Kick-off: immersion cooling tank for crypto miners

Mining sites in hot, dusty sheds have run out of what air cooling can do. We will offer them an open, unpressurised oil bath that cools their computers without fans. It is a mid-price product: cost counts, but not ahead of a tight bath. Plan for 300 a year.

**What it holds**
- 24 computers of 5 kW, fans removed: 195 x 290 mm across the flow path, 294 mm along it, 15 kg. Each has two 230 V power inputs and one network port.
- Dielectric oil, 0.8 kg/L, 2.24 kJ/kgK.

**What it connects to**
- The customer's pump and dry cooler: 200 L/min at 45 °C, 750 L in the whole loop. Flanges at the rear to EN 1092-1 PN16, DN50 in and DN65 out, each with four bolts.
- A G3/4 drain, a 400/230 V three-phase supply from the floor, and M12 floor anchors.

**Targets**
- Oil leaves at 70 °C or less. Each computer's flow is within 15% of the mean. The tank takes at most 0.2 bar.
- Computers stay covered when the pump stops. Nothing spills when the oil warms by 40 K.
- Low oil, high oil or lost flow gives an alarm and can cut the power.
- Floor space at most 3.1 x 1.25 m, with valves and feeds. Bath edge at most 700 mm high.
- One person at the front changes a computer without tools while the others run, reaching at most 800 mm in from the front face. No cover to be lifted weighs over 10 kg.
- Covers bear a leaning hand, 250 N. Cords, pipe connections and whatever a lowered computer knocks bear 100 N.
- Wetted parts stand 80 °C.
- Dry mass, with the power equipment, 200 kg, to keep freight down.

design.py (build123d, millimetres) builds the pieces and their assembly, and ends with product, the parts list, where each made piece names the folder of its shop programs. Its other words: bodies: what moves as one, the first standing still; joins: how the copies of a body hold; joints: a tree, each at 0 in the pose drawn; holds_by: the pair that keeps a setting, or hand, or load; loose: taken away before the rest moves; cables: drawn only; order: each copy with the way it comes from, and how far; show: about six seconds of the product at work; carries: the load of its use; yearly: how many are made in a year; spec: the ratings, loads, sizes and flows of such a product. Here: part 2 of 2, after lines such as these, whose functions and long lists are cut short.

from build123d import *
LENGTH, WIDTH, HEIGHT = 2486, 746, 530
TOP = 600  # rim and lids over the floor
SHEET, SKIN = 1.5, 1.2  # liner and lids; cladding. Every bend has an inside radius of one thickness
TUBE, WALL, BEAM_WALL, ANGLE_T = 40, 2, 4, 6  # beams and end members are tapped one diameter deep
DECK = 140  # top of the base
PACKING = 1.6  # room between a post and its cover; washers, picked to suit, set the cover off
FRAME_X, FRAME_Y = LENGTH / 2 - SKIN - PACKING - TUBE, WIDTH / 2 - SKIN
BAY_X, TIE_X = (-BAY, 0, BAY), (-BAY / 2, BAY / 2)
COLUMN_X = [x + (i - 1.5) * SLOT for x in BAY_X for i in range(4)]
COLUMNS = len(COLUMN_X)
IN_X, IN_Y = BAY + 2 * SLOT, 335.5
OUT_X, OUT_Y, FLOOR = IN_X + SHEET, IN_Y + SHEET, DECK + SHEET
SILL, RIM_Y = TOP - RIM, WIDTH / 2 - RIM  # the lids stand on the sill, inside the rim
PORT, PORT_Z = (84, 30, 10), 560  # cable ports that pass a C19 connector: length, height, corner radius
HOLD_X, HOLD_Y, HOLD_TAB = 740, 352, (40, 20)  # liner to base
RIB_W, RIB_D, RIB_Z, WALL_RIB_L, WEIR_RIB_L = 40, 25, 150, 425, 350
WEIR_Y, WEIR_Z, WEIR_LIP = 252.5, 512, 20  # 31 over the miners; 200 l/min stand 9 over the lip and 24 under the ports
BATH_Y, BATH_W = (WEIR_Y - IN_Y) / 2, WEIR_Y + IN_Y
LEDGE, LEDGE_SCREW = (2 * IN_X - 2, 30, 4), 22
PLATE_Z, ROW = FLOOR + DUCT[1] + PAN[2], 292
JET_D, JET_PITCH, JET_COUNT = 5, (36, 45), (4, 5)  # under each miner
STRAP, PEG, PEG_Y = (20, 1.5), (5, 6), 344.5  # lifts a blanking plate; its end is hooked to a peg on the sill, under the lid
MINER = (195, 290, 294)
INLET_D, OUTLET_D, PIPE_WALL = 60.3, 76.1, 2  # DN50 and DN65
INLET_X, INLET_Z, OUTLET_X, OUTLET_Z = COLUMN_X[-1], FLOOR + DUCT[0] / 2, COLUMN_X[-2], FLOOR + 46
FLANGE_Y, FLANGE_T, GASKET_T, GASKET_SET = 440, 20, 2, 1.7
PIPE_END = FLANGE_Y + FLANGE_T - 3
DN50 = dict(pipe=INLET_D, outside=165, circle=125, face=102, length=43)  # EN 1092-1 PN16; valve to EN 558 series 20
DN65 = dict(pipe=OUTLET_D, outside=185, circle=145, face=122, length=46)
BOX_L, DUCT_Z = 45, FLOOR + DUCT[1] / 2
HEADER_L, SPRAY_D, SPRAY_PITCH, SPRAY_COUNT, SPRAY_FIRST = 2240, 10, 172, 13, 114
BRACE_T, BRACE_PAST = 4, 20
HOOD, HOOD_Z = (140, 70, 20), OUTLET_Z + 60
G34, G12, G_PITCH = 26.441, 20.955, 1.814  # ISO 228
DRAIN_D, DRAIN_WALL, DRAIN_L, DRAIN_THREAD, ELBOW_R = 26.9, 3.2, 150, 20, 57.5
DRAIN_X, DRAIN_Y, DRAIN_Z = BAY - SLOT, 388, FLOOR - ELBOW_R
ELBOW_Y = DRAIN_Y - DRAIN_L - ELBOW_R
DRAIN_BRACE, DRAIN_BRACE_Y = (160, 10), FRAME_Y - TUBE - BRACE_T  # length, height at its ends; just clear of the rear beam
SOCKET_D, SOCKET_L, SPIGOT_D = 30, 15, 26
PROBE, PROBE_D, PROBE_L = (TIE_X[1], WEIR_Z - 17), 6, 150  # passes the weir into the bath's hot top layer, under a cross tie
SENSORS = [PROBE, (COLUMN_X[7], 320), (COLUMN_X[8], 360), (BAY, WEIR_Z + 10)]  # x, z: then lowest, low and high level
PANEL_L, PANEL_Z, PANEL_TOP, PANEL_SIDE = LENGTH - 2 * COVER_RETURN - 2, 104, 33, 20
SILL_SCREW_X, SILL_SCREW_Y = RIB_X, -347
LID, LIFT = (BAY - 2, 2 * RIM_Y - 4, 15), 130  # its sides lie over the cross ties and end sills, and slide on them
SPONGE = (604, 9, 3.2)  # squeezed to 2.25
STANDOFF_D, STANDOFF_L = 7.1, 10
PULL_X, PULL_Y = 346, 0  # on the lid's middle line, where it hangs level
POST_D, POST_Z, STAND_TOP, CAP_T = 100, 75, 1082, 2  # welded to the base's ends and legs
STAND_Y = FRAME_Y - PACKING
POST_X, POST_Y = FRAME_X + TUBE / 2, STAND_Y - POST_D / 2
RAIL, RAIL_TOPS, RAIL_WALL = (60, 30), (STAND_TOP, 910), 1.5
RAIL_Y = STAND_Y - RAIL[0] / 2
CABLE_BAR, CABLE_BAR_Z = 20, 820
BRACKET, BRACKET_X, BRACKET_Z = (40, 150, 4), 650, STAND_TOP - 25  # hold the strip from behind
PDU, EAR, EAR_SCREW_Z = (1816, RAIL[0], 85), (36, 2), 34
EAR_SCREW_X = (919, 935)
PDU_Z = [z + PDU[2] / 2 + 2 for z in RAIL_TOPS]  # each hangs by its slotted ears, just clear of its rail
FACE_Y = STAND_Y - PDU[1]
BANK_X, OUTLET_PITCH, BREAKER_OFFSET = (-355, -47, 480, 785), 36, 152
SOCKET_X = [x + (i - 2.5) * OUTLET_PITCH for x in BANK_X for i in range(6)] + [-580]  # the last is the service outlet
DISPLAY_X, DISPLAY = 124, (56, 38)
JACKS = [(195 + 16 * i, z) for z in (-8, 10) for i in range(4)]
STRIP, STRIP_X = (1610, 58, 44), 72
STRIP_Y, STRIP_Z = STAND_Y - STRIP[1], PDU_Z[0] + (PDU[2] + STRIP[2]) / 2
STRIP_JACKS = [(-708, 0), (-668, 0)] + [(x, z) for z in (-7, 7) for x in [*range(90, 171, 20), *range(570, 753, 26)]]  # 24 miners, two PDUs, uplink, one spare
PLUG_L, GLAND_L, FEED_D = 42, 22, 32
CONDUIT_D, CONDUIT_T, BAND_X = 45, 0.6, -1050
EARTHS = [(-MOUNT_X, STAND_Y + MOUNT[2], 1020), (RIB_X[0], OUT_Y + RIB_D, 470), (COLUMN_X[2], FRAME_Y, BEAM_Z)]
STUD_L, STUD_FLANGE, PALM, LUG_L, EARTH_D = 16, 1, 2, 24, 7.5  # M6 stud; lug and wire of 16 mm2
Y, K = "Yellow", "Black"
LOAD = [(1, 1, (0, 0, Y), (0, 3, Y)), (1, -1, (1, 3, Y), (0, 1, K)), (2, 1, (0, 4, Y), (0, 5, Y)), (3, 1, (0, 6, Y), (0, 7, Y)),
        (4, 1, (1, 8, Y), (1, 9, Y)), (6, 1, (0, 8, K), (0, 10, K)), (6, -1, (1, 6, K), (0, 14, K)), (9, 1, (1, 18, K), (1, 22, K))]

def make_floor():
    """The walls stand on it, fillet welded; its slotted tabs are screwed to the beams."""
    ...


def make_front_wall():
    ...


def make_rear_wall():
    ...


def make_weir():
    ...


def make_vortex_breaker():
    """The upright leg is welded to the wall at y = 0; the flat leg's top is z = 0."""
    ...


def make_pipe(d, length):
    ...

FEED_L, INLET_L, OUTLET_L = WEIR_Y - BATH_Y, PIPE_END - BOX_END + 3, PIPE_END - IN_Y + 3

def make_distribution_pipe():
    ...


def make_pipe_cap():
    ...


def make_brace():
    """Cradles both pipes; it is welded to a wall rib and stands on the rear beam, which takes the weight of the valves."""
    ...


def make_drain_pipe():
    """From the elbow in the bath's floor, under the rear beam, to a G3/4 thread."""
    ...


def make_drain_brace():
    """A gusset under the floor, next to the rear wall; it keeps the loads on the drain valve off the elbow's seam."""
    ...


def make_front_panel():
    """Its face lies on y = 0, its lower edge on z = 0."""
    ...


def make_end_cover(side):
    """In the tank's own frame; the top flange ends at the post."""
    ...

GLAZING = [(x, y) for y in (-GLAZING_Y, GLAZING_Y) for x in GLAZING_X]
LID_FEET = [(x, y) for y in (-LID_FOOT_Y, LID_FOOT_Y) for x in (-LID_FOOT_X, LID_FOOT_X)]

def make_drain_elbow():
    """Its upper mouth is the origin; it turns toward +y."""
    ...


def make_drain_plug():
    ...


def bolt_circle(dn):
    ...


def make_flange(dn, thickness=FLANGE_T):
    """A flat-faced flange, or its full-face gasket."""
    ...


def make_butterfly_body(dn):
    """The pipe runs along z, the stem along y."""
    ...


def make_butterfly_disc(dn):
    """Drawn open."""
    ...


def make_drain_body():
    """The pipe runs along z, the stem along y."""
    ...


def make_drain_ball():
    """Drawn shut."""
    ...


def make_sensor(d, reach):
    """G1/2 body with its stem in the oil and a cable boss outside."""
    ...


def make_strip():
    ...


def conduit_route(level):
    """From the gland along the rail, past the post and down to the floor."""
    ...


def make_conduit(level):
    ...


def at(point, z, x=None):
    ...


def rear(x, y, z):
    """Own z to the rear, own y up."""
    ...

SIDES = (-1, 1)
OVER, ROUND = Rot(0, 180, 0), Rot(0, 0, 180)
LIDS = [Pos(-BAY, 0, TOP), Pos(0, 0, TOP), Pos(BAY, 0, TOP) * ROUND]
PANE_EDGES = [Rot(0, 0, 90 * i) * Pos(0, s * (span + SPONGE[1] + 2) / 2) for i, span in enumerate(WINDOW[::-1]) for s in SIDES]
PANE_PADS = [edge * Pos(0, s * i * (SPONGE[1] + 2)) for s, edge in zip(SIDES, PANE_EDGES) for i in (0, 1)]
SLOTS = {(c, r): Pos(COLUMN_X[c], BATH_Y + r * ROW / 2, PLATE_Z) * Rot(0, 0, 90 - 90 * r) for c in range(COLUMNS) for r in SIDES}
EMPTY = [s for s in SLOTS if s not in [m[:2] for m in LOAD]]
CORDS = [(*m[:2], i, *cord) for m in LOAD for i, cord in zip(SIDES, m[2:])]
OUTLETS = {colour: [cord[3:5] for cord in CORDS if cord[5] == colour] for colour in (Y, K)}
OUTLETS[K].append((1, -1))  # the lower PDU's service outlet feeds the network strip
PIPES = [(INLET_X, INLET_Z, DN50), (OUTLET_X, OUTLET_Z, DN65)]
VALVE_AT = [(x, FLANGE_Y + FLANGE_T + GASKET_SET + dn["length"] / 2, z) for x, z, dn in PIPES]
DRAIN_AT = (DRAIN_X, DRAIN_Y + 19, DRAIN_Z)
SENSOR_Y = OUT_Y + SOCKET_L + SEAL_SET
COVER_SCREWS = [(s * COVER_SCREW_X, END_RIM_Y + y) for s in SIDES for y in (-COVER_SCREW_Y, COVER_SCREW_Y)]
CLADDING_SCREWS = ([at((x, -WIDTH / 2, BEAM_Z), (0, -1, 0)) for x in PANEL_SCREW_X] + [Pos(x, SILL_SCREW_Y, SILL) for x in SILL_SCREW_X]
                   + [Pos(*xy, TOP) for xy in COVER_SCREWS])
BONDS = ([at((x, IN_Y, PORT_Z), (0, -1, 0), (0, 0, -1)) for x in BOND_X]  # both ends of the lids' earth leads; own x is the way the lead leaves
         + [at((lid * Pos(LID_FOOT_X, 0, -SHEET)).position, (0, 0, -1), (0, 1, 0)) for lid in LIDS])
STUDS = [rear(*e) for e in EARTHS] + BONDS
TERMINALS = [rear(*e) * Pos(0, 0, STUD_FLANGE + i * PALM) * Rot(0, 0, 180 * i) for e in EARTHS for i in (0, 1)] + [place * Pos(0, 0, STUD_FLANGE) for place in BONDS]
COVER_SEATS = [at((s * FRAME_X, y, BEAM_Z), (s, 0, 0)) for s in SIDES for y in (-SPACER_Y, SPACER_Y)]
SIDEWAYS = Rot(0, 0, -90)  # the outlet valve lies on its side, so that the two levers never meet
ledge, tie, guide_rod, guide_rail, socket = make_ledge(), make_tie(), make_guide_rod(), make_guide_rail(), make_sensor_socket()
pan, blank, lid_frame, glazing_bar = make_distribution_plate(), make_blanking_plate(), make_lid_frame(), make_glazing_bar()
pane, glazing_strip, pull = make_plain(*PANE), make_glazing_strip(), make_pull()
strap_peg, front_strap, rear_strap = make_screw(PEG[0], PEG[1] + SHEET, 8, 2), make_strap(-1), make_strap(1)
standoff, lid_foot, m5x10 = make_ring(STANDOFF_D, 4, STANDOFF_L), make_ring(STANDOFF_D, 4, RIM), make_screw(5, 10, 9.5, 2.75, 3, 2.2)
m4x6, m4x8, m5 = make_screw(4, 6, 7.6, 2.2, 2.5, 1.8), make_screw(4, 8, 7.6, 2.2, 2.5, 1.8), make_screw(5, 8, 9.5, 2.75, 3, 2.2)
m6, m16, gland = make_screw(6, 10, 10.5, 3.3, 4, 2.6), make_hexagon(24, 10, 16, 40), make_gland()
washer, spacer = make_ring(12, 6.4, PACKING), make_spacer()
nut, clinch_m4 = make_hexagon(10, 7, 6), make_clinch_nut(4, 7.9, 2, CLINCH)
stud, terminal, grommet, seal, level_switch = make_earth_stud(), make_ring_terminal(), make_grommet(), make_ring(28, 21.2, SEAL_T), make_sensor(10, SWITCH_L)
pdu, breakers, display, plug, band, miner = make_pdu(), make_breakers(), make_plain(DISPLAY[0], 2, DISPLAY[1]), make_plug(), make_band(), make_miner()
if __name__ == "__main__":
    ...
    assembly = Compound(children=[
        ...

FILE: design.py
        Pos(INLET_X, BATH_Y, DUCT_Z) * make_distribution_pipe(),  # Distribution pipe-1
        at((INLET_X - HEADER_L, BATH_Y, DUCT_Z), (-1, 0, 0), (0, 1, 0)) * make_pipe_cap(),  # Pipe cap-1

        rear(OUTLET_X, PIPE_END - OUTLET_L, OUTLET_Z) * make_pipe(OUTLET_D, OUTLET_L),  # Outlet pipe-1
        Pos(OUTLET_X, IN_Y, HOOD_Z) * ROUND * make_vortex_breaker(),  # Vortex breaker-1
        Pos(0, OUT_Y + RIB_D + BRACE_T, 0) * make_brace(),  # Pipe brace-1
        Pos(DRAIN_X, ELBOW_Y, FLOOR) * make_drain_elbow(),  # Drain elbow-1
        rear(DRAIN_X, DRAIN_Y, DRAIN_Z) * make_drain_pipe(),  # Drain pipe-1
        Pos(DRAIN_X, DRAIN_BRACE_Y, 0) * make_drain_brace(),  # Drain brace-1
        *[rear(x, OUT_Y, z) * socket for x, z in SENSORS],  # Sensor socket
        *[Pos(x, BATH_Y, PLATE_Z) * pan for x in COLUMN_X],  # Distribution plate
        *[Pos(x, BATH_Y + s * (BATH_W / 2 - LEDGE_SCREW), PLATE_Z) * m4x8 for x in COLUMN_X for s in SIDES],  # Plate screw
        *[SLOTS[s] * blank for s in EMPTY],  # Blanking plate
        *[Pos(x, s * PEG_Y, SILL + PEG[1]) * strap_peg for s in SIDES for x in COLUMN_X],  # Strap peg
        *[SLOTS[s] * front_strap for s in EMPTY if s[1] < 0],  # Front strap
        *[SLOTS[s] * rear_strap for s in EMPTY if s[1] > 0],  # Rear strap
        Pos(0, -WIDTH / 2, PANEL_Z) * make_front_panel(),  # Front panel-1
        Pos() * make_end_cover(-1),  # Left cover-1
        Pos() * make_end_cover(1),  # Right cover-1
        *[lid * lid_frame for lid in LIDS],  # Lid frame
        *[lid * Pos(0, 0, -SHEET - SPONGE[2] / 2) * edge * glazing_strip for lid in LIDS for edge in PANE_EDGES],  # Pane seal
        *[lid * Pos(0, 0, -(SHEET + STANDOFF_L) / 2) * pane for lid in LIDS],  # Pane
        *[lid * Pos(0, 0, SPONGE[2] / 2 - STANDOFF_L) * edge * glazing_strip for lid in LIDS for edge in PANE_PADS],  # Pane pad
        *[lid * Pos(0, 0, -STANDOFF_L - SHEET) * Rot(0, 0, 90 - 90 * s) * glazing_bar for lid in LIDS for s in SIDES],  # Glazing bar
        *[lid * Pos(s * PULL_X, PULL_Y) * Rot(0, 0, 90 - 90 * s) * pull for lid in LIDS for s in SIDES],  # Pull
        *[lid * Pos(xy) * OVER * standoff for lid in LIDS for xy in GLAZING],  # Standoff
        *[lid * Pos(*xy, -STANDOFF_L - SHEET) * OVER * m4x8 for lid in LIDS for xy in GLAZING],  # Glazing screw
        *[lid * Pos(xy) * OVER * lid_foot for lid in LIDS for xy in LID_FEET],  # Lid foot
        *[place * m4x6 for place in CLADDING_SCREWS],  # Cladding screw
        *[Pos(x, SILL_SCREW_Y, SILL - SHEET - SKIN) * OVER * clinch_m4 for x in SILL_SCREW_X],  # Panel nut
        *[Pos(*xy, TOP - SKIN - SHEET) * OVER * clinch_m4 for xy in COVER_SCREWS],  # Cover nut
        *[seat * washer for seat in COVER_SEATS],  # Packing washer
        *[seat * Pos(0, 0, PACKING) * spacer for seat in COVER_SEATS],  # Cover spacer
        *[seat * Pos(0, 0, PACKING + TUBE + SKIN) * m6 for seat in COVER_SEATS],  # Cover screw
        *[Pos(x, s * HOLD_Y, FLOOR) * m4x8 for s in SIDES for x in (-HOLD_X, HOLD_X)],  # Floor screw
        *[rear(x, IN_Y + SHEET / 2, PORT_Z) * grommet for x in COLUMN_X],  # Grommet
        rear(INLET_X, FLANGE_Y, INLET_Z) * make_flange(DN50),  # Inlet flange-1
        rear(OUTLET_X, FLANGE_Y, OUTLET_Z) * make_flange(DN65),  # Outlet flange-1
        rear(INLET_X, FLANGE_Y + FLANGE_T, INLET_Z) * make_flange(DN50, GASKET_T),  # Inlet gasket-1
        rear(OUTLET_X, FLANGE_Y + FLANGE_T, OUTLET_Z) * make_flange(DN65, GASKET_T),  # Outlet gasket-1
        rear(*VALVE_AT[0]) * make_butterfly_body(DN50),  # Inlet valve-1
        rear(*VALVE_AT[0]) * make_butterfly_disc(DN50),  # Inlet valve disc-1
        rear(*VALVE_AT[1]) * SIDEWAYS * make_butterfly_body(DN65),  # Outlet valve-1
        rear(*VALVE_AT[1]) * SIDEWAYS * make_butterfly_disc(DN65),  # Outlet valve disc-1
        *[rear(x, FLANGE_Y, z) * hole * OVER * m16 for x, z, dn in PIPES for hole in bolt_circle(dn)],  # Flange bolt
        rear(*DRAIN_AT) * make_drain_body(),  # Drain valve-1
        rear(*DRAIN_AT) * make_drain_ball(),  # Drain valve ball-1
        rear(*DRAIN_AT) * Pos(0, 0, 32) * make_drain_plug(),  # Drain plug-1
        *[rear(x, OUT_Y + SOCKET_L, z) * seal for x, z in SENSORS],  # Sensor seal
        rear(PROBE[0], SENSOR_Y, PROBE[1]) * make_sensor(PROBE_D, PROBE_L),  # Temperature probe-1
        *[rear(x, SENSOR_Y, z) * level_switch for x, z in SENSORS[1:]],  # Level switch
        *[place * stud for place in STUDS],  # Earth stud
        *[place * terminal for place in TERMINALS],  # Earth terminal
        *[place * Pos(0, 0, STUD_FLANGE + PALM * (1 if place in BONDS else 2)) * nut for place in STUDS],  # Earth nut
        *[Pos(0, FACE_Y, z) * pdu for z in PDU_Z],  # PDU
        *[Pos(x - BREAKER_OFFSET, FACE_Y, z) * breakers for z in PDU_Z for x in BANK_X],  # PDU breakers

        *[Pos(DISPLAY_X, FACE_Y - 1, z) * display for z in PDU_Z],  # PDU display
        *[at((s * x, STAND_Y - EAR[1], z + dz), (0, -1, 0)) * m5 for z in PDU_Z for s in SIDES for x in EAR_SCREW_X for dz in (-EAR_SCREW_Z, EAR_SCREW_Z)],  # PDU screw
        Pos(STRIP_X, STRIP_Y, STRIP_Z) * make_strip(),  # Network strip-1
        *[rear(STRIP_X + s * BRACKET_X, STAND_Y + BRACKET[2], STRIP_Z) * m5x10 for s in SIDES],  # Strip screw
        *[at((-PDU[0] / 2, RAIL_Y, z), (-1, 0, 0)) * gland for z in PDU_Z],  # Gland
        Pos() * make_conduit(0),  # Upper conduit-1
        Pos() * make_conduit(1),  # Lower conduit-1
        *[Pos(BAND_X, RAIL_Y, z) * band for z in RAIL_TOPS],  # Cable tie
        *[Pos(SOCKET_X[n], FACE_Y, PDU_Z[level]) * plug for level, n in OUTLETS[Y]],  # Yellow plug
        *[Pos(SOCKET_X[n], FACE_Y, PDU_Z[level]) * plug for level, n in OUTLETS[K]],  # Black plug
        *[SLOTS[m[:2]] * miner for m in LOAD],  # Miner
        Pos() * make_weir(),  # Weir-1
        Pos(0, 0, DECK) * make_floor(),  # Tank floor-1
        Pos() * make_front_wall(),  # Front wall-1
        Pos() * make_rear_wall(),  # Rear wall-1
    ])


def c(name, *numbers):
    """Names of copies."""
    return [f"{name}-{n}" for n in numbers]


def first(name, count, batch=0):
    """The first copies of a piece, or a later batch of as many."""
    return c(name, *range(batch * count + 1, (batch + 1) * count + 1))


def made(name, material, finish, **more):
    return {name: {"folder": name.lower().replace(" ", "_"), "material": material, "finish": finish, **more}}


def bought(name, material, finish, grams, *threads, **more):
    return {"bought": name, "material": material, "finish": finish, "grams": grams, "threads": list(threads), **more}

def thread(male, d, pitch, start, end):
    return {"male": male, "d": d, "pitch": pitch, "from": start, "to": end}


def join(kind, a, *others):
    return [[b, a, kind] for b in others]


def put(copies, way=(0, 0, 1), travel=60):
    return {"put": copies if isinstance(copies, list) else [copies], "from": way, "travel": travel}


def lid_copies(i):
    """The copies of a lid, in the order in which they are fitted."""
    counts = {"Standoff": 8, "Lid foot": 4, "Pull": 2, "Pane seal": 4, "Pane": 1, "Pane pad": 4, "Glazing bar": 2, "Glazing screw": 8}
    return {"Lid frame": c("Lid frame", i + 1), "Earth stud": c("Earth stud", i + 7), **{name: first(name, n, i) for name, n in counts.items()},
            "Earth terminal": c("Earth terminal", i + 10), "Earth nut": c("Earth nut", i + 7)}


def lead(d, finish, *points):
    return {"d": d, "finish": finish, "through": [["frame", place, way] for place, way in points]}


def to_miner(x, z, column, row, aside, reach):
    """From an outlet, under the cable bar, through the column's port and down onto the miner."""
    port = COLUMN_X[column] + aside
    run, inlet = port - x, BATH_Y + (255 if row > 0 else -240)
    over = [((port, WEIR_Y - 60, PORT_Z - 8), FORE)] * (row < 0)
    return [((x, FACE_Y - reach, z), (0, -1, -0.8)), ((x + 0.05 * run, FACE_Y - reach - 20, z - 70), (0.001 * run, 0, -1)),
            ((x + 0.45 * run, RAIL_Y - 10, CABLE_BAR_Z - 55), (0.005 * run, 1, -1)), ((port, WIDTH / 2 + 40, TOP), (0.002 * run, 0, -1)),
            ((port, IN_Y, PORT_Z), FORE), *over, ((port + aside, inlet, PLATE_Z + MINER[2]), (0, -0.5, -1))]


YELLOW, STEEL, STAINLESS, BLACK = "#f7b00a paint", "mild steel S235", "stainless steel 304", "black plastic"
UPWARD, DOWNWARD, LEFT, RIGHT, FORE, BACK = (0, 0, 1), (0, 0, -1), (-1, 0, 0), (1, 0, 0), (0, -1, 0), (0, 1, 0)
PDU_NAME = "switched, metered PDU 400 V three-phase 125 A, 24 x C19 on 24 breakers of 16 A, fused service outlet, sensor ports, alarm relay, insulated and earthed case"
DRAIN_NAME = "stainless ball valve G3/4, female, lever, DN 20, PTFE seats"
PLUGS = [(f"{colour} plug-{i + 1}", level) for colour in OUTLETS for i, (level, _) in enumerate(OUTLETS[colour])]
STRAPS = [(f"{name} strap-{i + 1}", f"Blanking plate-{EMPTY.index(s) + 1}", f"Strap peg-{s[0] + 1 + COLUMNS * (row > 0)}")
          for name, row in zip(("Front", "Rear"), SIDES) for i, s in enumerate([s for s in EMPTY if s[1] == row])]
WALLS, END_MEMBERS = ["Front wall-1", "Rear wall-1"], first("End member", 2)
LINER = ["Tank floor", "Front wall", "Rear wall", "End wall", "End rim", "Wall rib", "Rim", "Weir", "Weir rib", "Ledge", "Cross tie", "Guide rod", "Guide rail",
         "Inlet pipe", "Box plate", "Inlet box", "Feed duct", "Distribution pipe", "Pipe cap", "Outlet pipe", "Pipe brace", "Vortex breaker", "Drain pipe",
         "Drain brace", "Sensor socket", "Distribution plate", "Blanking plate"]
FRAME = ["Beam", "Cross member", "End member", "End leg", "Middle leg", "Runner", "Foot plate", "Post", "Post cap", "Rail", "Cable bar", "PDU plate", "Strip bracket"]

FASTENERS = {"Glazing screw": "ISO7380 M4x8", "Cladding screw": "ISO7380 M4x6", "PDU screw": "ISO7380 M5x8", "Strip screw": "ISO7380 M5x10",
             "Plate screw": "ISO7380 M4x8", "Floor screw": "ISO7380 M4x8", "Cover screw": "ISO7380 M6x10", "Packing washer": "ISO7089 M6",
             "Flange bolt": "ISO4017 M16x40", "Earth nut": "ISO7040 M6", "Standoff": "STANDOFF M4x10", "Lid foot": "STANDOFF M4x16"}
CLINCH_NUTS = {"Cover nut": "CLINCH M4", "Panel nut": "CLINCH M4"}  # harder than the 304 they go into

pieces = {}
for name in FRAME:
    pieces |= made(name, STEEL, YELLOW)
for name in LINER + ["Front panel", "Left cover", "Right cover", "Glazing bar"]:
    pieces |= made(name, STAINLESS, "brushed stainless steel")
pieces["Drain pipe"]["threads"] = [thread(True, G34, G_PITCH, [0, 0, 0], [0, 0, 3 - DRAIN_THREAD])]
pieces |= made("Lid frame", "steel DC01", YELLOW) | made("Pull", "PA6", BLACK)
for name in ("Pane seal", "Pane pad"):
    pieces |= made(name, "foam", "black foam", folder="glazing_strip")
for name, size, dn in (("Inlet", "DN50", DN50), ("Outlet", "DN65", DN65)):
    valve, half = f"lugged stainless butterfly valve {size} PN16, PTFE seat, notched lever", dn["length"] / 2
    lugs = [thread(False, 16, 2, [p.position.X, p.position.Y, -half], [p.position.X, p.position.Y, half]) for p in bolt_circle(dn)]
    pieces |= {f"{name} flange": bought(f"plate flange EN 1092-1 type 01 {size} PN16, four holes", STAINLESS, "stainless steel", 16 * dn["outside"]),
               f"{name} gasket": bought(f"flange gasket EN 1514-1 FF {size}, 2 mm", "rubber FKM", "black rubber", 70),
               f"{name} valve": bought(valve, STAINLESS, "stainless steel", 2400, *lugs),
               f"{name} valve disc": bought(valve, STAINLESS, "stainless steel", 500)}
pieces |= {
    "Pane": bought("toughened glass 624 x 632 x 4, edges ground", "glass", "clear", 3940),
    **{name: {"bought": size, "material": STAINLESS, "finish": "stainless steel"} for name, size in FASTENERS.items()},
    **{name: {"bought": size, "material": "stainless steel A286", "finish": "stainless steel"} for name, size in CLINCH_NUTS.items()},
    "Cover spacer": bought("male-female hexagon standoff M6 x 40 + 10, stainless", STAINLESS, "stainless steel", 27,
                           thread(True, 6, 1, [0, 0, 0], [0, 0, -10]), thread(False, 6, 1, [0, 0, TUBE], [0, 0, TUBE - 12])),
    "Earth stud": bought("earthing weld stud M6 x 16 with a contact flange of 12, stainless", STAINLESS, "stainless steel", 4, thread(True, 6, 1, [0, 0, 2], [0, 0, STUD_L])),
    "Earth terminal": bought("bare ring terminal 16 mm2, M6", "copper, tinned", "tin", 5),
    "Grommet": bought("rubber grommet strip for 1.5 mm sheet, cut to the port", "rubber NBR", "black rubber", 6),
    "Drain elbow": bought("butt-weld elbow 90 degrees, EN 10253 5D, 26.9 x 3.2", STAINLESS, "stainless steel", 170),
    "Drain valve": bought(DRAIN_NAME, STAINLESS, "stainless steel", 260, *[thread(False, G34, G_PITCH, [0, 0, s * 31], [0, 0, s * 17]) for s in SIDES]),
    "Drain valve ball": bought(DRAIN_NAME, STAINLESS, "stainless steel", 70),
    # The drain valve and its plug go on with thread sealant
    "Drain plug": bought("screw plug DIN 906 R3/4, stainless, hexagon socket 12", STAINLESS, "stainless steel", 45, thread(True, G34, G_PITCH, [0, 0, 0], [0, 0, -12])),
    "Sensor seal": bought("sealing ring G1/2, 21 x 28 x 2", "rubber FKM", "black rubber", 1),
    "Temperature probe": bought("Pt100 temperature probe G1/2, 6 x 150, with transmitter", STAINLESS, "stainless steel", 110, thread(True, G12, G_PITCH, [0, 0, 0], [0, 0, -14])),
    "Level switch": bought("optical level switch G1/2, 10 x 75, 12 V, 110 C", STAINLESS, "stainless steel", 150, thread(True, G12, G_PITCH, [0, 0, 0], [0, 0, -14])),
    "PDU": bought(PDU_NAME, "steel", "#17181b paint", 11000, thread(False, 40, 1.5, [-PDU[0] / 2, PDU[1] / 2, 0], [14 - PDU[0] / 2, PDU[1] / 2, 0])),
    "PDU breakers": bought(PDU_NAME, "PA6 V0", "white plastic", 12),
    "PDU display": bought(PDU_NAME, "glass", "#bfe3ff plastic", 30),
    "Network strip": bought("230 V outlet strip with network switch, 10 A fuse, 12 x C13, 28 x RJ45", "steel", "#202226 paint", 3500,
                            *[thread(False, 5, 0.8, [s * BRACKET_X, STRIP[1], 0], [s * BRACKET_X, STRIP[1] - 8, 0]) for s in SIDES]),
    "Gland": bought("squeeze gland M40 x 1.5 for 45 mm conduit, with cable clamp", "brass", "nickel", 250, thread(True, 40, 1.5, [0, 0, 0], [0, 0, -12])),
    **{name: bought("flexible steel conduit 45", "steel", "zinc steel", 1000, flexible=True) for name in ("Upper conduit", "Lower conduit")},
    "Cable tie": bought("cable tie 7.6 x 370, nylon, 540 N", "pa66", "natural white nylon", 5, flexible=True),
    "Strap peg": bought("self-clinching headed pin 5 x 8 for 1.5 mm stainless sheet, bears 100 N", "stainless steel A286", "stainless steel", 2),
    **{name: bought("polyester strap 20 x 1.5, sewn to length, with a buttonhole that bears 100 N", "polyester", BLACK, 12, flexible=True) for name in ("Front strap", "Rear strap")},
    "Yellow plug": bought("locking C20 plug 16 A, moulded on its oil-proof cord", "TPU", "#f2d40c plastic", 45),
    "Black plug": bought("locking C20 plug 16 A, moulded on its oil-proof cord", "TPU", BLACK, 45),
    "Miner": bought("mining computer 5 kW, fans removed", "aluminium", "aluminium", 15000, prop=True),
}

# Base and stand are one MIG weldment. The liner is TIG welded, oil-tight at floor, ends, weir, inlet box and pipes,
# stitched at ribs, rims, ledges and ducts; the seams of the guide rods are ground flush.
# The liner's weight lies on the cross members; its four screws only keep it in place.
# Nuts, standoffs, lid feet and strap pegs that are pressed in clinch the sheet
joins = [j for group in (
    *[join("weld", beam, *first("Cross member", 5), *END_MEMBERS, *c("End leg", i + 1, i + 3), f"Middle leg-{i + 1}") for i, beam in enumerate(first("Beam", 2))],
    *[join("weld", f"Runner-{i + 1}", *first("End leg", 2, i)) + join("weld", f"Foot plate-{i + 1}", f"Middle leg-{i + 1}") for i in (0, 1)],
    *[join("weld", f"Post-{i + 1}", f"Post cap-{i + 1}", *first("Rail", 2), "Cable bar-1", "Beam-2", END_MEMBERS[i], f"End leg-{2 * i + 2}") for i in (0, 1)],
    *[join("weld", plate, *first("Rail", 2)) for plate in first("PDU plate", 2)], join("weld", "Rail-1", *first("Strip bracket", 2)),
    *[join("weld", wall, *first("End wall", 2), *first("Wall rib", 6, i), *first("Cross tie", 2), f"Rim-{i + 1}") for i, wall in enumerate(WALLS)],
    *[join("press", wall, *first("Strap peg", COLUMNS, i)) for i, wall in enumerate(WALLS)],
    join("weld", "Tank floor-1", *WALLS, *first("End wall", 2), "Weir-1", "Inlet box-1", "Box plate-1", "Feed duct-1", "Distribution pipe-1", "Drain elbow-1"),
    join("weld", "Front wall-1", "Ledge-1"), join("weld", "Drain elbow-1", "Drain pipe-1"), join("weld", "Drain brace-1", "Drain pipe-1", "Tank floor-1"),
    join("weld", "Rear wall-1", *first("Sensor socket", 4), "Inlet pipe-1", "Outlet pipe-1", "Vortex breaker-1", *c("Earth stud", 4, 5, 6)),
    join("weld", "Weir-1", *first("Weir rib", 6), *first("End wall", 2), *first("Cross tie", 2), "Ledge-2", "Inlet box-1", "Feed duct-1"),
    join("weld", "Distribution pipe-1", "Feed duct-1", "Pipe cap-1"), join("weld", "Box plate-1", "Inlet box-1", "Inlet pipe-1"),
    join("weld", "Inlet flange-1", "Inlet pipe-1"), join("weld", "Outlet flange-1", "Outlet pipe-1"),
    join("weld", "Pipe brace-1", "Inlet pipe-1", "Outlet pipe-1", "Wall rib-12"),
    join("weld", "Earth stud-1", "PDU plate-1"), join("weld", "Earth stud-2", "Wall rib-7"), join("weld", "Earth stud-3", "Beam-2"),
    *[join("weld", f"End wall-{i + 1}", f"Wall rib-{i + 13}", f"End rim-{i + 1}") + join("press", f"End rim-{i + 1}", *first("Cover nut", 2, i)) for i in (0, 1)],
    *[join("weld", f"Cross tie-{i + 1}", *first("Guide rod", 4, i)) + join("weld", f"Guide rail-{i + 1}", *first("Guide rod", 4, i), *first("Ledge", 2)) for i in (0, 1)],
    *[join("weld", f"Lid frame-{i + 1}", f"Earth stud-{i + 7}") for i in range(3)],
    *[join("press", f"Lid frame-{i + 1}", *first("Standoff", 8, i), *first("Lid foot", 4, i)) + join("snap", f"Lid frame-{i + 1}", *first("Pull", 2, i)) for i in range(3)],
    *[join("glue", f"Lid frame-{i + 1}", *first("Pane seal", 4, i)) for i in range(3)],
    *[join("glue", f"Glazing bar-{i + 1}", *first("Pane pad", 2, i)) for i in range(6)],
    *[join("rests", f"Blanking plate-{i + 1}", f"Distribution plate-{column + 1}") for i, (column, _) in enumerate(EMPTY)],
    *[join("tie", strap, plate, peg) for strap, plate, peg in STRAPS],
    join("press", "Front panel-1", *first("Panel nut", 6)),
    *[join("rests", f"Miner-{i + 1}", f"Distribution plate-{m[0] + 1}") for i, m in enumerate(LOAD)],
    join("snap", "Rear wall-1", *first("Grommet", COLUMNS)),  # the strip is pushed over the port's edge and grips it
    *[join("tie", f"Cable tie-{i + 1}", f"Rail-{i + 1}") + join("clamp", f"Gland-{i + 1}", hose) for i, hose in enumerate(("Upper conduit-1", "Lower conduit-1"))],
    *[join("press", plug, f"PDU-{level + 1}") for plug, level in PLUGS],  # a plug is gripped by its contacts and its lock
) for j in group]

order = [
    {"group": "stand", "steps": [
        put("Post-1"), put(first("Rail", 2) + ["Cable bar-1"], RIGHT), put("Post-2", RIGHT), put(first("Post cap", 2)),
        put(first("PDU plate", 2) + first("Strip bracket", 2), BACK), put("Earth stud-1", BACK)]},
    {"group": "base", "steps": [
        put("Beam-1"), put(first("Cross member", 5) + END_MEMBERS, BACK), put("Beam-2", BACK), put(first("End leg", 4) + first("Middle leg", 2), DOWNWARD),
        put(first("Runner", 2) + first("Foot plate", 2), DOWNWARD), put("Earth stud-3", BACK), put("@stand", BACK, 120)]},
    put("@base"),
    {"group": "weir", "steps": [put("Weir-1"), put(first("Weir rib", 6) + ["Inlet box-1"], BACK), put("Box plate-1", BACK), put("Inlet pipe-1", BACK)]},
    {"group": "header", "steps": [put("Distribution pipe-1"), put("Pipe cap-1", LEFT), put("Feed duct-1", BACK)]},
    {"group": "drain", "steps": [put("Drain elbow-1"), put("Drain pipe-1", BACK), put("Drain brace-1")]},
    *[step for i, s in enumerate(SIDES) for step in (
        {"group": f"end {i + 1}", "steps": [put(f"End rim-{i + 1}"), put(first("Cover nut", 2, i), DOWNWARD, 20), put(f"End wall-{i + 1}", DOWNWARD),
                                            put(f"Wall rib-{i + 13}", (s, 0, 0))]},
        {"group": f"guide {i + 1}", "steps": [put(f"Guide rail-{i + 1}"), put(first("Guide rod", 4, i)), put(f"Cross tie-{i + 1}")]})],
    {"group": "front", "steps": [put("Front wall-1"), put(first("Strap peg", COLUMNS))]},
    {"group": "rear", "steps": [put("Rear wall-1"), put(first("Strap peg", COLUMNS, 1)), put(first("Wall rib", 6, 1) + first("Sensor socket", 4) + ["Outlet pipe-1"], BACK, 130),
                                put("Earth stud-2", BACK), put(["Vortex breaker-1"] + c("Earth stud", 4, 5, 6), FORE)]},
    {"group": "liner", "steps": [  # each wall closes on what stands already
        put("Tank floor-1"), put("@drain", DOWNWARD), put("@weir"), put("@header"), put("@end 1", LEFT), put("@end 2", RIGHT), put("@front", FORE),
        put("@rear", BACK, 130), put(first("Wall rib", 6), FORE), put(first("Rim", 2)), put(first("Ledge", 2), travel=430),
        put("@guide 1", travel=430), put("@guide 2", travel=430), put("Pipe brace-1", DOWNWARD), put(["Inlet flange-1", "Outlet flange-1"], BACK)]},
    {"put": ["@liner"], "path": [[0, -62, 0], [0, 0, 90], [0, -900, 0]]},  # set down from the front, then pushed back with its drain under the beam
    *[{"put": first("Floor screw", 2, i), "path": [[0, 0, 30], [0, s * 60, 0]]} for i, s in enumerate(SIDES)],
    *[put(first(name, 2, i), (s, 0, 0)) for name in ("Packing washer", "Cover spacer") for i, s in enumerate(SIDES)],
    {"group": "panel", "steps": [put("Front panel-1"), put(first("Panel nut", 6), DOWNWARD)]},
    put("@panel", FORE), put(first("Cladding screw", 7), FORE), put("Left cover-1", LEFT), put("Right cover-1", RIGHT),
    put(c("Cladding screw", *range(8, 18))), *[put(first("Cover screw", 2, i), (s, 0, 0)) for i, s in enumerate(SIDES)],
    put(first("Grommet", COLUMNS) + first("Sensor seal", 4) + ["Inlet gasket-1", "Outlet gasket-1"] + c("Earth terminal", 1, 3, 5), BACK),
    put(["Temperature probe-1"] + first("Level switch", 3) + c("Earth terminal", 2, 4, 6), BACK, 170), put(first("Earth nut", 3), BACK),
    *[{"put": copies, "path": [[0, -30, 0], [0, 0, 80]]} for copies in (first("Earth terminal", 3, 2), first("Earth nut", 3, 1))],
    put(["Drain valve-1", "Drain valve ball-1"], BACK), put(["Inlet valve-1", "Inlet valve disc-1"], BACK), put(["Outlet valve-1", "Outlet valve disc-1"], BACK),
    put(first("Flange bolt", 8), FORE, 42), put("Drain plug-1", BACK),
    *[put([f"PDU-{i + 1}", f"PDU display-{i + 1}"] + first("PDU breakers", 4, i), FORE, 80) for i in (0, 1)],
    put(first("PDU screw", 16), FORE), put("Network strip-1", FORE), put(first("Strip screw", 2), BACK),
    put(first("Gland", 2), LEFT), {"put": ["Upper conduit-1", "Lower conduit-1"], "in_place": "threaded"},  # bent into place and pushed into the glands
    {"put": first("Cable tie", 2), "in_place": "tied"},
    *[put(first(name, count), travel=430) for name, count in (
        ("Distribution plate", COLUMNS), ("Plate screw", 2 * COLUMNS), ("Blanking plate", len(EMPTY)), ("Miner", len(LOAD)))],
    {"put": [strap for strap, *_ in STRAPS], "in_place": "tied"},
    put([plug for plug, _ in PLUGS], FORE),
    *[step for i in range(3) for step in (
        {"group": f"lid {i + 1}", "steps": [put(copies, UPWARD if name == "Pull" else DOWNWARD) for name, copies in lid_copies(i).items()]},
        put(f"@lid {i + 1}"))],
]

BLUE, EARTH_WIRE, (STAND_EARTH, TANK_EARTH, BASE_EARTH) = "#1f4fc0 plastic", "#7fb51e plastic", EARTHS
UPLINK = (STRIP_X + STRIP_JACKS[17][0], STRIP_Z + STRIP_JACKS[17][1])


def feed(level):
    """Five cores of 35 mm2 inside the conduit; under the floor they run on to the site's 125 A breaker."""
    route = conduit_route(level)
    return [(tuple(route @ (i / 24)), tuple(route % (i / 24))) for i in range(25)]


def lug(stud, side, leaving=1):
    """The mouth of one of the two ring terminals on an earth stud."""
    return (stud[0] + side * LUG_L, stud[1] + STUD_FLANGE + PALM * (side > 0) + EARTH_D / 2, stud[2]), (side * leaving, 0, 0)


def lid_lead(i):
    """A metre of oil-proof earth wire, so that the lid stays bonded when it is set aside; its slack hangs in the return chamber."""
    wall, lid = [tuple((place * Pos(LUG_L, 0, STUD_FLANGE + EARTH_D / 2)).position) for place in BONDS[i::3]]
    loop = [(10, WEIR_Z - 40, DOWNWARD), (12, HOOD_Z, DOWNWARD), (38, HOOD_Z - 26, FORE), (64, HOOD_Z, UPWARD), (50, WEIR_Z, UPWARD)]
    return {"d": EARTH_D, "finish": EARTH_WIRE, "through": [
        ["frame", wall, DOWNWARD], *[["frame", (wall[0], IN_Y - y, z), way] for y, z, way in loop],
        [f"lid {i + 1}", (lid[0], WEIR_Y - 30, SILL), FORE], [f"lid {i + 1}", lid, FORE]]}


def data_lead(jack, finish, miner):
    x, z = STRIP_X + STRIP_JACKS[jack][0], STRIP_Z + STRIP_JACKS[jack][1]
    return lead(5, finish, ((x, STRIP_Y + 2, z), FORE), *to_miner(x, z - 12, *LOAD[miner][:2], -28 if LOAD[miner][1] > 0 else -20, 45))


def patch(start, end, aside=0):
    """A short lead up from one jack to another, each given by x and z."""
    (x0, z0), (x1, z1) = start, end
    return lead(5, "black rubber", ((x0, STRIP_Y + 2, z0), FORE), (((x0 + x1) / 2 + aside, FACE_Y - 35, (z0 + z1) / 2), UPWARD), ((x1, STRIP_Y + 2, z1), BACK))


def pdu_jack(level, jack):
    return JACKS[jack][0], PDU_Z[level] + JACKS[jack][1]

# Cords end in angled C19 connectors on the miners, data and sensor leads in RJ45 plugs
cables = [
    *[lead(9, "#f2d40c plastic" if colour == Y else "black rubber", ((SOCKET_X[n], FACE_Y - PLUG_L, PDU_Z[level]), FORE),
           *to_miner(SOCKET_X[n], PDU_Z[level] - 12, column, row, 12 * side + 12 * (row < 0), PLUG_L + 22 + 20 * (level == 0))) for column, row, side, level, n, colour in CORDS],
    *[data_lead(jack, BLUE, miner) for jack, miner in ((0, 0), (1, 2), (3, 5), (6, 7))],
    *[data_lead(jack, "black rubber", miner) for jack, miner in ((2, 1), (4, 3), (5, 4), (7, 6))],
    lead(5, BLUE, ((UPLINK[0], STRIP_Y + 2, UPLINK[1]), FORE), ((UPLINK[0], STRIP_Y - 20, STRIP_Z + 30), UPWARD), ((UPLINK[0], STAND_Y, STRIP_Z + 35), BACK),
         ((UPLINK[0], STAND_Y + 50, STAND_TOP), DOWNWARD), ((UPLINK[0], STAND_Y + 80, 0), DOWNWARD)),  # to the site's network
    *[lead(FEED_D, "black rubber", ((14 - PDU[0] / 2, RAIL_Y, PDU_Z[level]), LEFT), *feed(level)) for level in (0, 1)],
    lead(7, "black rubber", ((STRIP_X - STRIP[0] / 2, RAIL_Y - 8, STRIP_Z), LEFT), ((-785, FACE_Y - 20, PDU_Z[0]), DOWNWARD),
         ((-680, FACE_Y - 60, PDU_Z[1] + 10), (1, -0.2, -0.3)), ((SOCKET_X[-1], FACE_Y - PLUG_L, PDU_Z[1]), BACK)),
    *[lead(4, "black rubber", ((x, SENSOR_Y + 30, z), BACK), ((x - 20, 430, z + 120), (0, 0, 1)), ((JACKS[i][0] + 60, RAIL_Y, CABLE_BAR_Z - 35), (-0.3, -1, 0.8)),
           ((JACKS[i][0], FACE_Y - 35, PDU_Z[1] - 40), (0, 0, 1)), ((JACKS[i][0], FACE_Y + 2, PDU_Z[1] + JACKS[i][1]), BACK)) for i, (x, z) in enumerate(SENSORS)],
    patch(pdu_jack(1, 4), pdu_jack(0, 0)),  # links the PDUs, so that the sensors on the lower one trip both
    patch(pdu_jack(0, 7), (STRIP_X + STRIP_JACKS[19][0], STRIP_Z + STRIP_JACKS[19][1]), 20),  # their readings and alarms go to the network
    lead(EARTH_D, EARTH_WIRE, lug(STAND_EARTH, 1), ((-850, FRAME_Y + 25, 990), DOWNWARD), ((-850, STAND_Y, PDU_Z[1]), FORE)),  # to the case's earth screw
    lead(EARTH_D, EARTH_WIRE, lug(STAND_EARTH, -1), ((-960, FRAME_Y + 20, 905), DOWNWARD), ((-POST_X + 40, FRAME_Y + 8, 880), LEFT), ((-POST_X, FRAME_Y + 8, 700), DOWNWARD),
         ((-1130, FRAME_Y + 8, 500), (1, 0, -0.5)), lug(TANK_EARTH, -1, -1)),
    lead(EARTH_D, EARTH_WIRE, lug(TANK_EARTH, 1), ((-800, FRAME_Y + 12, 380), (1, 0, -1)), ((-630, FRAME_Y + 8, 200), DOWNWARD), lug(BASE_EARTH, 1, -1)),
    lead(EARTH_D, EARTH_WIRE, lug(BASE_EARTH, -1), ((-770, FRAME_Y + 30, 0), DOWNWARD)),  # to the site's earth bar
    *[lid_lead(i) for i in range(3)],
]

VALVES = {"inlet": ("Inlet valve-1", "Inlet valve disc-1", VALVE_AT[0], DOWNWARD), "outlet": ("Outlet valve-1", "Outlet valve disc-1", VALVE_AT[1], RIGHT),
          "drain": ("Drain valve-1", "Drain valve ball-1", DRAIN_AT, UPWARD)}  # each shuts clockwise
MOUTHS = [(x + 14, y + dn["length"] / 2 - 2, z + 14) for (x, y, z), (*_, dn) in zip(VALVE_AT, PIPES)]

product = {
    "name": "Immersion cooling tank, 120 kW",
    "yearly": 300,
    "pieces": pieces,
    "bodies": {"frame": ["Tank floor-1"], **{f"lid {i + 1}": sum(lid_copies(i).values(), []) for i in range(3)},
               **{f"{name} lever": [valve[1]] for name, valve in VALVES.items()}},
    "joins": joins,
    "joints": [*[{"name": f"lid {i + 1}", "type": "slide", "on": "frame", "moves": f"lid {i + 1}", "at": [BAY_X[i], 0, TOP], "axis": [0, 0, 1],
                  "range": [0, LIFT], "loose": True} for i in range(3)],  # a lid is lifted, then carried right off to the front
               *[{"name": name, "type": "hinge", "on": "frame", "moves": f"{name} lever", "at": place, "axis": axis, "range": [0, 90], "holds_by": [body, lever]}
                 for name, (body, lever, place, axis) in VALVES.items()]],
    "cables": cables,
    "order": order,
    "show": [{"light": True, "seconds": 0.5}, {"move": {"lid 2": LIFT}, "seconds": 1}, {"move": {"lid 1": LIFT, "lid 3": LIFT}, "seconds": 1},
             {"move": {"inlet": 90, "outlet": 90}, "seconds": 1}, {"move": {"inlet": 0, "outlet": 0}, "seconds": 1}, {"move": {"lid 1": 0, "lid 2": 0, "lid 3": 0}, "seconds": 1.5}],
    "carries": [*[{"on": [plate], "newtons": 295} for plate in first("Distribution plate", COLUMNS)],  # two miners each
                {"on": ["Tank floor-1"], "newtons": 5900},  # the loop's whole 750 l; the tank itself is filled to a level between its switches
                {"on": ["Pane-2"], "newtons": 250}],  # a hand that leans on a lid
    "spec": {
        "volts": 400, "watts": 120000,
        "grams": 281000,
        "mates": [["Inlet valve-1", "PCD 125"], ["Outlet valve-1", "PCD 145"], ["Drain valve-1", "G3/4"], ["Sensor socket-1", "G1/2"],
                  ["PDU-1", "C19"], ["PDU-1", "RJ45 jack"]],
        "loop": {"of": "dielectric oil", "lpm": 200, "bar": 1, "inlet": 45},  # the pressure is the pipework's; the bath is open
        "flows": [{"of": "oil", "bar": 1, "lpm": 200, "in": MOUTHS[0], "out": MOUTHS[1],
                   "open": {"inlet": 0, "outlet": 0}, "shut": {"inlet": 90, "outlet": 90}, "bore": JET_D}],
    },
}
